# Busbar support insulator for low-voltage switchboards

## Who needs it and why
Panel builders run three phase bars and a neutral along a switchboard. They need a support that holds all four and insulates them from each other and from the earthed mounting plate.

## It must fit
- Flat copper bars 25 mm wide and 3 to 8 mm thick, with 7 mm holes on the centreline.
- M6 cable lugs up to 3 mm thick, clamped on the bars at the support.
- A flat steel plate with two M6 tapped holes at 40 mm centres.
- A clear touch guard, 2 mm thick, with one 5.3 mm hole for an M5 screw. It sits at least 10 mm above all live parts.

## Use
- Taps are also taken off the bars between supports. All three phase taps leave to the same side, straight out, 8 mm clear of other live parts.
- Fitters carry a 10 mm spanner and a cross screwdriver, and set M6 joints to 6 N·m. Small loose parts get dropped into live boards.

## Targets
- 660 V, 50 Hz, up to 530 A a bar.
- Between poles and to earth: 14 mm over surfaces, 8 mm through air.
- Fault of 10 kA rms, 17 kA peak, with supports every 300 mm.
- Tracking index 600; puts itself out after an arc.
- Indoors, -40 to +70 °C.
- At most 150 mm long, 120 mm high and 20 mm along the bars.
- At most 230 g with screws.

## Business
- 50,000 a year.
- Factory cost up to €3.50, screws included.

The designer's answer:

**Getting four bars into 150 mm**

The insulation distance sets the layout. The bars run out over the front and rear faces of the support, so the surface path between two of them is a straight line across that face, and a rib standing between them doesn't lengthen it. A flat row therefore needs 14 mm between seats. With 26 mm seats and a 4 mm lip at each end, that makes 4 × 26 + 3 × 14 + 2 × 4 = 154 mm, which is too long. The taps would also lie almost on the neighbouring bars.

So I step the seats, 25 mm at a time from a lowest seat at 29 mm. Four levels would put the top seat at 104 mm. With 11 mm of bar and lug, 6.6 mm of washers and head, and 10 mm of air, the guard would sit at almost 132 mm, over the limit of 120. Two equal pairs, 29-54-54-29, would be low, but then two phases share a level and a tap from one runs into the other. I choose 29, 79, 54 and 29 mm from left to right. The neutral goes on the far left, and the phases step down to the right, so a phase tap passes over any bar in its way.

The rise of 25 mm comes from the worst mix of bars. A tap lying on a 3 mm bar must clear a screw head on an 8 mm bar with a 3 mm lug, one step down: 25 + 3 - 11 - 6.6 = 10.4 mm. A rise of 20 would leave 5.4 mm and fail. Over the surface, the closest pair is on the right. With 8 mm bars the path is 17 mm up and 4 mm across, about 17.5 mm. A rise of 20 would give 12.6 mm, which fails too.

Between the two inner seats stands a post 15 mm wide at its root, which carries the guard at 109 mm. The highest screw head can reach 79 + 11 + 6.6 = 96.6 mm, so the guard clears it by 12.4 mm.

Each seat is 26 mm wide for a 25 mm bar. A wall on the inner side and a lip 5 mm high on the outer side keep the bar from sliding off or swivelling.

**The window and what it leaves standing**

With a solid frame, the support would weigh about 300 g, screws included. A window through the middle takes out roughly 42 cm³, or 78 g, and gives access to the two plate bolts. It is tall under the 79 mm seat and low under the 54 mm seat, with 19 mm of material from seat to roof at the front face.

The fault decides whether the remaining legs are enough. The closest bars are 30 mm apart sideways and 25 mm in height, so 39 mm between centres. The force is 0.2 × 17² / 0.039 = 1,480 N a metre, or about 450 N a seat at 300 mm spacing. I take all four seats pushed one way.

- The right leg narrows to about 6.2 mm between window and step, over a free height of 6 mm. It is much stiffer than the tall left leg, so I give it the whole push of the two inner bars: 900 × 6 / 2 = 2,700 N·mm on 115 mm³, about 23 MPa.
- The left leg stands free for 31 mm. I shift the window 1.5 mm to the right to make this leg about 9 mm thick.
- The thinnest lip, beside the 79 mm seat, is 3.56 mm at its root. With 450 N pressing 3.8 mm up, it sees 45 MPa.
- The overturning moment is 450 × (29 + 79 + 54 + 29) = 85,950 N·mm, which pulls about 780 N on the worse bolt. The bolt sits 9.8 mm from the leg, so the floor there sees about 31 MPa at 9 mm thick. At 6 mm it would see about 70. I use 9 mm pads under the bolts and 6 mm between them.

On plain sections, all this suits a material with around 100 MPa of bending strength. The notch at the seats' 0.3 mm root radii still has to be worked out, first at the thinnest lip.

**Compound and tool**

I compare three ways to make the frame. Machined laminate needs the whole outline cut 50,000 times a year, which the €3.50 can't carry. Injected glass-filled nylon cycles faster, but it softens with heat and takes up moisture. Glass-filled polyester moulding compound, BMC, stays rigid when hot and is sold in grades with a tracking index of 600 that put themselves out. I press it in a heated tool. The volume is about 200 a working day, so one cavity at some three minutes a shot needs ten hours.

The tool opens along the 18 mm thickness. The ends and window get 1° of draft. A slide from above forms the steps, so the seats come out flat and parallel to the base. The tall walls get only 0.5°, because a full degree would take another 0.4 mm off that thinnest lip. A slide from below forms the bolt holes, 7 mm at the pads and 7.3 mm at the base.

**Closing the clamp through brass**

Threads cut in BMC would crumble, and nuts can't be reached under the outer seats. I mould in blind brass inserts, closed at the bottom so that no compound enters the thread.

At 6 N·m an M6 screw pulls about 6 / (0.2 × 0.006) = 5 kN. If the bar met only the 9 mm shank round its 7 mm hole, it would see 200 MPa. A collar 11.5 mm across brings that to 76 MPa. The collar is flush with the seat, so the clamp closes through metal and doesn't jack the insert out.

The bar screw is M6 × 20 with captive spring and flat washers, so no washer comes loose in the fitter's hand. Its head takes a 10 mm spanner or a cross driver. On an 8 mm bar with a 3 mm lug, an M6 × 16 would have only 1.5 mm of full thread; the M6 × 20 has 5.5. With no bar fitted and the washers flat, its tip reaches 17.4 mm deep. The insert is therefore drilled to 17.9 mm and is 18.7 mm long.

That length nearly breaks through the window roofs, leaving only 0.4 mm of compound at the thinnest point under a live part. Lowering both roofs would add material along their whole width. I hang a low boss under each inner insert instead, which gives 3 mm of cover, 2.8 at the least. The bosses run out to the rear face so that the window's core can draw off them. Above the right bolt pad 23 mm stays free, and an M6 × 16 bolt with its head is 20 mm long. This is why the lowest seats stand at 29 mm: with all seats 4 mm lower, only 19 mm would be free and the bolt wouldn't go in.

The guard needs far less force. It gets an M5 insert 8 mm across and a bought M5 × 8 screw with an ordinary pan head, 9.5 mm across. On a 5.3 mm hole the head bears on about 46 mm², so 40 MPa on the guard allows 1.8 N·m. A head of 6.6 mm would bear on about 10 mm² and stop at 0.4 N·m unless the installer adds a washer. A washer can drop into a live board, and a guard that pulls off its screw bares 660 V.

**Order of work**

The five inserts are turned, degreased and set on pins in the top slide. The charge is loaded, pressed and cured, the slides draw back and the part comes out. Flash is trimmed, the bolt holes are cleared and the threads gauged. The four bar screws and the guard screw are then run in lightly.

**Against the brief**

- Size: met, 135 × 113 × 18 mm over the guard screw, and 115 mm high with the guard on, against 150 × 120 × 20.
- Mass: not shown. It is 220 g against 230 with compound of 1.86 g/cm³; the chosen grade's density has to be put in.
- Insulation: met, about 17 mm both over surfaces and in air, or 14.5 mm for both if a 3 mm lug is as wide as its bar, against 14 and 8. To earth it's at least 17 mm, from the low right bar to a plate bolt's head.
- Taps and guard: met, 10.4 and 12.4 mm clear against 8 and 10.
- Bars and plate: met, with 1 mm of side play in the seats and 7 mm holes at 40 mm centres.
- Lugs: met. The supplied screw clamps up to 11 mm of bar and lug. With 2.6 mm of washers, its tip is then 20 - 2.6 - 11 = 6.4 mm into the insert, about 5.5 of that full thread.
- 530 A: open. A 25 × 8 bar runs at 2.65 A/mm², but its temperature in 70 °C air has to be worked out. The lug lies on the bar, so the support carries no load current. These are the bars that set the screw's length once a lug is added.
- Fault strength and 6 N·m on the inserts: to be tested.
- 6 N·m on the plate bolts: to be checked against the grade's compressive strength. The pad's rounded inner edge takes some of the bearing area, so a bare 10 mm head presses at about 130 MPa, a 12 mm washer at 75.
- Loose parts: not met yet. All five screws come right out and can be dropped. They need retaining, or the buyer must confirm that boards are dead during fitting.
- Tracking, arc and temperature: to be tested on the chosen grade.
- Cost: not costed; quotes must be set against the €3.50 before release. The single pressing, the window, the inserts turned from bar and the bought screws all serve it.

One weak spot remains. The base is only 18 mm deep along the bars, so one support alone resists little push that way. They must be used in twos or more.

design.py (build123d, millimetres) builds the pieces and their assembly, and ends with product, the parts list, where each made piece names the folder of its shop programs. Its other words: bodies: what moves as one, the first standing still; joins: how the copies of a body hold; joints: a tree, each at 0 in the pose drawn; stops: copies that meet at the end of a range; order: each copy with the way it comes from, and how far; show: about six seconds of the product at work; stands: false if it is held, hung or bolted down; mounted: what a wall, door or bench holds; comes_out: pulls right out; part_of: the larger machine; carries: the load of its use; yearly: how many are made in a year; spec: the ratings, loads, sizes and flows of such a product; tools: tool points with their payload.

FILE: design.py
"""Stepped support insulator for four 25 mm busbars, 660 V."""
from math import radians, tan

from build123d import *


# Body, sized at its front face and at the roots of its walls; base, seats and post top are parallel
LENGTH, HEIGHT, THICK = 135, 109, 18
DRAFT = 1  # ends and window along the thickness, lips and bolt holes along the height
WALL_DRAFT = 0.5  # the tall walls of post and steps
POST_W = 15
SEAT_W = 26  # takes a 25 mm flat copper busbar to EN 13601
LOW_SEAT, RISE = 29, 25  # lets the right panel bolt in under its boss
LIP_W, LIP_H, LIP_R = 4, 5, 1.2
CORNER_R = 0.5  # post and base
ROOT_R = 0.3  # at the sides of a seat, clear of a bar's edges
INNER_X = (POST_W + SEAT_W) / 2
OUTER_X = INNER_X + SEAT_W + LIP_W
SEATS = [(-OUTER_X, LOW_SEAT), (-INNER_X, LOW_SEAT + 2 * RISE), (INNER_X, LOW_SEAT + RISE), (OUTER_X, LOW_SEAT)]

# Window, sized at the rear face
WINDOW_X, WINDOW_W = 1.5, 59  # the tall leg is the thicker one
BRIDGE = 19  # from an inner seat down to its roof, at the front face
HIGH_ROOF, LOW_ROOF = (z - BRIDGE - THICK * tan(radians(DRAFT)) for _, z in SEATS[1:3])
SLOPE_X, SLOPE_ANGLE = -1.5, 8
RAIL_H, PAD_H, PAD_GAP = 6, 9, 27
WINDOW_R, ROOF_R, KNEE_R, RIM_R = 2, 3, 5, 1
MOUNT_D, MOUNT_PITCH = 7, 40  # ISO 273 coarse clearance for M6 panel bolts

# Threads to ISO 261: M6 for the bars and lugs, M5 for the guard
M6, M6_PITCH = 6, 1
M5, M5_PITCH = 5, 0.8

# Blind, flat-bottomed inserts with a straight knurl, flush with their seats
BAR_INSERT = dict(d=9, length=18.7, thread=M6, pitch=M6_PITCH, tapped=14.4, drilled=17.9, grooves=(3, 7.5))
POST_INSERT = dict(d=8, length=13, thread=M5, pitch=M5_PITCH, tapped=10, drilled=11.5, grooves=(5, 9))  # depths
KNURL_DEPTH, POST_TEETH = 0.3, 24
MOUTH_CHAMFER, END_CHAMFER = 0.4, 1
GROOVE_W, GROOVE_DEPTH = 2, 0.6  # hold against pulling out
COLLAR_D, COLLAR_T = 11.5, 2  # takes 5 kN of clamp force at 76 MPa round a bar's hole of 7
RELIEF_D = 6.2  # below a bar insert's thread, for the tap's lead and the screw's tip
BAR_FACES = [(x, 0, z) for x, z in SEATS]

# Bosses under the window's roofs
COVER = 3  # compound under the live ends of the inner inserts
BOSS_D, BOSS_SLOPE, BOSS_R = 8.5, 35, 2

# Bar screw with captive washers: the form of GB/T 9074.13, with a thinner flat washer
# Clamps up to 11 of bar and lug on 6.4 of thread (25 x 8 copper: 530 A at 2.7 A/mm2)
SCREW_L, NECK_D = 20, 5.3  # runs home without a bar too
HEX_AF, HEX_D, HEX_H, HEX_R = 10, 11, 4, 1.6
DISH_D, DISH_DEPTH, DISH_ANGLE = 8, 0.7, 35
HEX_RECESS = dict(span=5, width=1, depth=2.4)
WASHER_D, WASHER_T = 12, 1
WASHER_BORE = 5.6  # under the thread's crests
SPRING_D, SPRING_T, SPRING_R, SPRING_GAP = 9.6, 1.6, 0.5, 12  # gap in degrees
SPRING_FITTED = 2.3
SPRING_FREE = 3.2
STACK = WASHER_T + SPRING_FITTED
HEX_TURNS, SPLIT_TURNS = [90, 0, 65, 30], [150, 60, -30, 120]  # degrees, as run in

PAN_L = 8
PAN_D, PAN_H, PAN_R, PAN_FOOT_R = 9.5, 3.7, 1, 0.1
PAN_RECESS = dict(span=4.2, width=0.9, depth=2)
SLOT_W, SLOT_DEPTH = 1, 0.9
TICK_SPAN, TICK_W = 4.6, 0.2

# Both screws
TIP_CHAMFER = 0.5
RECESS_ANGLE = 35


def outline():
    """The post and four steps, each with a lip on its outer side."""
    wall, lip = tan(radians(WALL_DRAFT)), tan(radians(DRAFT))
    with BuildSketch() as sketch:
        for side, seats in ((-1, SEATS[1::-1]), (1, SEATS[2:])):
            corners, top = [(0, HEIGHT)], HEIGHT
            for x, z in seats:
                inner, outer = abs(x) - SEAT_W / 2, abs(x) + SEAT_W / 2
                corners += [(inner - (top - z) * wall, top), (inner, z), (outer, z), (outer + LIP_H * lip, z + LIP_H)]
                top = z + LIP_H
            corners += [(LENGTH / 2, top), (LENGTH / 2, 0), (0, 0)]
            Polygon(*[(side * x, z) for x, z in corners[::-side]], align=None)
    return sketch.sketch


def window():
    """Two roofs joined by a sloping wall, over a rail with two bolt pads."""
    left, right = WINDOW_X - WINDOW_W / 2, WINDOW_X + WINDOW_W / 2
    pad_left, pad_right = WINDOW_X - PAD_GAP / 2, WINDOW_X + PAD_GAP / 2
    knee = SLOPE_X + (HIGH_ROOF - LOW_ROOF) * tan(radians(SLOPE_ANGLE))
    corners = {(left, PAD_H): WINDOW_R, (pad_left, PAD_H): WINDOW_R, (pad_left, RAIL_H): 0,
               (pad_right, RAIL_H): 0, (pad_right, PAD_H): WINDOW_R, (right, PAD_H): WINDOW_R,
               (right, LOW_ROOF): ROOF_R, (knee, LOW_ROOF): KNEE_R,
               (SLOPE_X, HIGH_ROOF): ROOF_R, (left, HIGH_ROOF): WINDOW_R}
    with BuildSketch() as sketch:
        Polygon(*corners, align=None)
        for corner, radius in corners.items():
            if radius:
                fillet(sketch.vertices().sort_by_distance(corner)[0], radius)
    return sketch.sketch


def make_boss():
    """A low boss that hangs under an inner seat and runs out to the rear, so that the window's core draws off it."""
    depth = BAR_INSERT["length"] + COVER
    with BuildPart() as boss:
        with BuildSketch(Plane.XY.offset(-depth).rotated((-DRAFT, 0, 0))), Locations((0, THICK / 2)):
            SlotCenterToCenter(THICK, BOSS_D, rotation=90)
        extrude(amount=COVER, taper=BOSS_SLOPE - 90)
        fillet(boss.faces().sort_by(Axis.Z)[0].edges(), BOSS_R)
        split(bisect_by=Plane.XZ.offset(-THICK / 2))
    return boss.part


def make_frame():
    """The body without bolt holes and insert pockets."""
    front, rear = Plane.XZ.offset(THICK / 2), Plane.XZ.offset(-THICK / 2)
    with BuildPart() as frame:
        with BuildSketch(rear):
            add(outline())
        extrude(amount=THICK)
        walls = frame.faces().sort_by(Axis.X)
        draft([walls[0], walls[-1]], front, -DRAFT)
        roots, lip_tops = [z for _, z in SEATS], [z + LIP_H for _, z in SEATS]
        for levels, radius in ((lip_tops, LIP_R), (roots, ROOT_R), ([0, HEIGHT], CORNER_R)):
            across = frame.edges().filter_by(lambda e: abs(e.center().Y) < 1)
            fillet(across.filter_by(lambda e: round(e.center().Z) in levels), radius)
        with BuildSketch(rear):
            add(window())
        extrude(amount=THICK, mode=Mode.SUBTRACT)
        walls = frame.faces(Select.LAST).filter_by(GeomType.PLANE).filter_by(Axis.Y, reverse=True)
        draft(walls, rear, DRAFT)
        fillet(frame.faces().sort_by(Axis.Y)[0].inner_wires()[0].edges(), RIM_R)
        with Locations(BAR_FACES[1:3]):
            add(make_boss())
    return frame.part


def make_mount_cores():
    """The two drafted bolt holes through the pads."""
    with BuildPart() as cores:
        with Locations((WINDOW_X, 0, PAD_H / 2)), GridLocations(MOUNT_PITCH, 0, 2, 1):
            Cone(MOUNT_D / 2 + PAD_H * tan(radians(DRAFT)), MOUNT_D / 2, PAD_H)
    return cores.part


def knurl_points(d, teeth):
    """Crests and roots of the straight knurl that the post insert's rod is drawn with."""
    return [Vector(d / 2 - k % 2 * KNURL_DEPTH, 0).rotate(Axis.Z, 180 * k / teeth) for k in range(2 * teeth)]


def make_grooves(d, grooves, **_):
    """The rings that are turned out of an insert."""
    with BuildPart() as rings:
        with BuildSketch(*[Plane.XY.offset(-depth) for depth in grooves]):
            Circle(d)
            Circle(d / 2 - GROOVE_DEPTH, mode=Mode.SUBTRACT)
        extrude(amount=-GROOVE_W)
    return rings.part


def make_bar_anchor():
    """A bar insert's outside, hanging from its top face."""
    # The shank is knurled against turning and drawn plain at its crests
    with BuildPart() as anchor:
        with BuildSketch():
            Circle(COLLAR_D / 2)
        extrude(amount=-COLLAR_T)
        with BuildSketch():
            Circle(BAR_INSERT["d"] / 2)
        extrude(amount=-BAR_INSERT["length"])
        chamfer(anchor.edges().sort_by(Axis.Z)[0], END_CHAMFER)
        add(make_grooves(**BAR_INSERT), mode=Mode.SUBTRACT)
    return anchor.part


def make_post_anchor():
    """The post insert's outside, hanging from its top face."""
    with BuildPart() as anchor:
        with BuildSketch():
            Polygon(*knurl_points(POST_INSERT["d"], POST_TEETH), align=None)
        extrude(amount=-POST_INSERT["length"])
        add(make_grooves(**POST_INSERT), mode=Mode.SUBTRACT)
    return anchor.part


def make_bore(thread, pitch, tapped, drilled, **_):
    """An insert's tapped hole: blind, so that no compound enters the thread."""
    core_r = (thread - pitch) / 2
    with BuildPart() as bore:
        with BuildSketch(Plane.XZ):
            Polygon((0, 0), (0, -drilled), (core_r, -drilled),
                    (core_r, -tapped), (thread / 2, -tapped), (thread / 2, -MOUTH_CHAMFER),
                    (thread / 2 + MOUTH_CHAMFER, 0), align=None)
        revolve(axis=Axis.Z)
    return bore.part


def make_bar_insert():
    with BuildPart() as insert:
        add(make_bar_anchor())
        add(make_bore(**BAR_INSERT), mode=Mode.SUBTRACT)
        with BuildSketch(Plane.XY.offset(-BAR_INSERT["drilled"])):
            Circle(RELIEF_D / 2)
        extrude(amount=BAR_INSERT["drilled"] - BAR_INSERT["tapped"], mode=Mode.SUBTRACT)
    return insert.part


def make_post_insert():
    with BuildPart() as insert:
        add(make_post_anchor())
        add(make_bore(**POST_INSERT), mode=Mode.SUBTRACT)
    return insert.part


def make_body():
    with BuildPart() as body:
        add(make_frame())
        add(make_mount_cores(), mode=Mode.SUBTRACT)
        with Locations(BAR_FACES):
            add(make_bar_anchor(), mode=Mode.SUBTRACT)
        with Locations((0, 0, HEIGHT)):
            add(make_post_anchor(), mode=Mode.SUBTRACT)
    return body.part


def make_recess(span, width, depth):
    """A cross recess, hanging from z = 0."""
    # The ISO 4757 form with straight wings and a flat floor
    floor = span / 2 - depth * tan(radians(RECESS_ANGLE))
    with BuildPart() as recess:
        for plane in (Plane.XZ, Plane.YZ):
            with BuildSketch(plane):
                Polygon((-span / 2, 0), (-floor, -depth), (floor, -depth), (span / 2, 0), align=None)
            extrude(amount=width / 2, both=True)
        with BuildSketch():
            RegularPolygon(span / 3, 4)
        extrude(amount=-depth, taper=RECESS_ANGLE / 2)
    return recess.part


def make_bar_screw():
    with BuildPart() as screw:
        with BuildSketch():
            Circle(HEX_D / 2)
        extrude(amount=HEX_H)
        fillet(screw.edges().filter_by(GeomType.CIRCLE), HEX_R)
        with BuildSketch():
            RegularPolygon(HEX_AF / 2, 6, major_radius=False)
        extrude(amount=HEX_H, mode=Mode.INTERSECT)
        with BuildSketch(Plane.XY.offset(HEX_H)):
            Circle(DISH_D / 2)
        extrude(amount=-DISH_DEPTH, taper=DISH_ANGLE, mode=Mode.SUBTRACT)
        with Locations((0, 0, HEX_H - DISH_DEPTH)):
            add(make_recess(**HEX_RECESS), mode=Mode.SUBTRACT)
        with BuildSketch():
            Circle(NECK_D / 2)
        extrude(amount=-STACK)
        with BuildSketch(Plane.XY.offset(-STACK)):
            Circle(M6 / 2)
        extrude(amount=STACK - SCREW_L)
        chamfer(screw.edges().sort_by(Axis.Z)[0], TIP_CHAMFER)
    return screw.part


def make_spring_washer():
    """One open left-hand turn, pressed down from its free height."""
    radius, turns = (SPRING_D + WASHER_BORE) / 4, 1 - SPRING_GAP / 360
    lift = SPRING_FITTED - SPRING_T
    with BuildPart() as washer:
        with BuildLine():
            Helix(lift / turns, lift, radius, center=(0, 0, SPRING_T / 2), lefthand=True)
        with BuildSketch(Plane.XZ), Locations((radius, SPRING_T / 2)):
            RectangleRounded((SPRING_D - WASHER_BORE) / 2, SPRING_T, SPRING_R)
        sweep(is_frenet=True)
    return washer.part


def make_flat_washer():
    with BuildPart() as washer:
        with BuildSketch():
            Circle(WASHER_D / 2)
            Circle(WASHER_BORE / 2, mode=Mode.SUBTRACT)
        extrude(amount=WASHER_T)
    return washer.part


def make_post_screw():
    with BuildPart() as screw:
        with BuildSketch():
            Circle(PAN_D / 2)
        extrude(amount=PAN_H)
        fillet(screw.edges().sort_by(Axis.Z)[-1], PAN_R)
        fillet(screw.edges().sort_by(Axis.Z)[0], PAN_FOOT_R)
        with Locations((0, 0, PAN_H)):
            add(make_recess(**PAN_RECESS), mode=Mode.SUBTRACT)
        with BuildSketch(Plane.XY.offset(PAN_H)):
            Rectangle(2 * PAN_D, SLOT_W)
        extrude(amount=-SLOT_DEPTH, mode=Mode.SUBTRACT)
        with BuildSketch(Plane.XY.offset(PAN_H)):
            for angle in (45, -45):
                Rectangle(TICK_SPAN, TICK_W, rotation=angle)
        extrude(amount=-TICK_W, mode=Mode.SUBTRACT)
        with BuildSketch():
            Circle(M5 / 2)
        extrude(amount=-PAN_L)
        chamfer(screw.edges().sort_by(Axis.Z)[0], TIP_CHAMFER)
    return screw.part


if __name__ == "__main__":
    bar_insert, bar_screw = make_bar_insert(), make_bar_screw()
    flat_washer, spring_washer = make_flat_washer(), make_spring_washer()
    seats = [Location(face) for face in BAR_FACES]
    post = Location((0, 0, HEIGHT))
    assembly = Compound(children=[
        Location() * make_body(),  # Body-1
        *[seat * bar_insert for seat in seats],  # Bar insert
        post * make_post_insert(),  # Post insert-1
        *[seat * flat_washer for seat in seats],  # Flat washer
        *[seat * Pos(Z=WASHER_T) * Rot(Z=turn) * spring_washer for seat, turn in zip(seats, SPLIT_TURNS)],  # Spring washer
        *[seat * Pos(Z=STACK) * Rot(Z=turn) * bar_screw for seat, turn in zip(seats, HEX_TURNS)],  # Bar screw
        post * make_post_screw(),  # Post screw-1
    ])

POLES = range(1, len(SEATS) + 1)
UP = [0, 0, 1]
SCREW_SET = {"bought": f"cross-recessed hexagon screw M{M6}x{SCREW_L} class 8.8 with captive flat washer "
                       f"{WASHER_D} x {WASHER_T} and spring washer ({SPRING_FREE} high when free)",
             "material": "steel", "finish": "zinc steel"}
# The captive washers rise with their screw but are free to turn on its neck
CLAMPS = {f"clamp {n}": [f"Bar screw-{n}", f"Spring washer-{n}", f"Flat washer-{n}"] for n in POLES}
INSERTS = [*[f"Bar insert-{n}" for n in POLES], "Post insert-1"]

product = {
    "name": "Stepped four-busbar support insulator",
    "yearly": 50000,
    "pieces": {
        "Body": {"folder": "body", "material": "BMC", "finish": "#c4262e plastic"},
        "Bar insert": {"folder": "bar_insert", "material": "brass C360", "finish": "brass"},
        "Post insert": {"folder": "post_insert", "material": "brass C360", "finish": "brass"},
        "Bar screw": {**SCREW_SET, "threads": [
            {"male": True, "d": M6, "pitch": M6_PITCH, "from": [0, 0, -STACK], "to": [0, 0, -SCREW_L]}]},
        "Spring washer": {**SCREW_SET, "material": "spring steel"},
        "Flat washer": SCREW_SET,
        "Post screw": {"bought": f"terminal screw M{M5}x{PAN_L}, pan head {PAN_D} x {PAN_H} with slot and cross recess",
                       "material": "steel", "finish": "zinc steel", "threads": [
            {"male": True, "d": M5, "pitch": M5_PITCH, "from": [0, 0, 0], "to": [0, 0, -PAN_L]}]},
    },
    "bodies": {"frame": ["Body-1", *INSERTS], **CLAMPS, "guard screw": ["Post screw-1"]},
    "joins": [["Body-1", insert, "overmould"] for insert in INSERTS],
    "joints": [
        # 0 is run in lightly; a bar screw goes most of a turn further as its spring washer closes flat
        *[{"name": clamp, "type": "screw", "on": "frame", "moves": clamp, "at": face, "axis": UP,
           "pitch": M6_PITCH, "range": [0, 360 * (SCREW_L - STACK) / M6_PITCH], "comes_out": True}
          for clamp, face in zip(CLAMPS, BAR_FACES)],
        {"name": "guard screw", "type": "screw", "on": "frame", "moves": "guard screw", "at": [0, 0, HEIGHT], "axis": UP,
         "pitch": M5_PITCH, "range": [0, 360 * PAN_L / M5_PITCH], "comes_out": True},
    ],
    "stops": [
        *[{"joint": f"clamp {n}", "at": 0, "between": [f"Flat washer-{n}", f"Bar insert-{n}"]} for n in POLES],
        {"joint": "guard screw", "at": 0, "between": ["Post screw-1", "Post insert-1"]},
    ],
    "order": [
        {"put": INSERTS},
        # The body is not pushed on: it is pressed round the inserts in the mould
        {"put": ["Body-1"], "from": [0, -1, 0], "travel": THICK},
        *[{"put": copies, "from": UP, "travel": SCREW_L} for copies in CLAMPS.values()],
        {"put": ["Post screw-1"], "from": UP, "travel": SCREW_L},
    ],
    "show": [
        {"move": {joint: 1800 for joint in [*CLAMPS, "guard screw"]}, "seconds": 2.5},
        *[{"move": {joint: 0}, "seconds": 0.8} for joint in [*CLAMPS, "guard screw"]],
    ],
    "stands": False,
    "mounted": ["Body-1"],
    "part_of": "low-voltage switchboard",
    # A fault of 17 kA peak on spans of 300 pushes the bars apart in pairs; here all push one way
    "carries": [{"on": [f"Bar insert-{n}"], "newtons": 450, "way": [1, 0, 0]} for n in POLES],
    "spec": {
        "size": [LENGTH, THICK, HEIGHT + PAN_H], "grams": 220,
        "volts": 660, "amps": 530, "hz": 50, "watts_lost": 0, "ip": 0,  # the current runs in the installer's bars
        "ka": 10,
        "mates": [*[[f"Bar insert-{n}", f"M{M6}"] for n in POLES], ["Post insert-1", f"M{M5}"],
                  ["Body-1", f"holes {MOUNT_PITCH}"], ["Body-1", "seats for 25 mm flat busbars"]],
        "loads": [{"joint": clamp, "newton_metres": 6} for clamp in CLAMPS],
        "swap": {"pull": [0, -1, 0], "grip": "Body-1", "release": "screws", "live": False, "tools": True},
    },
}
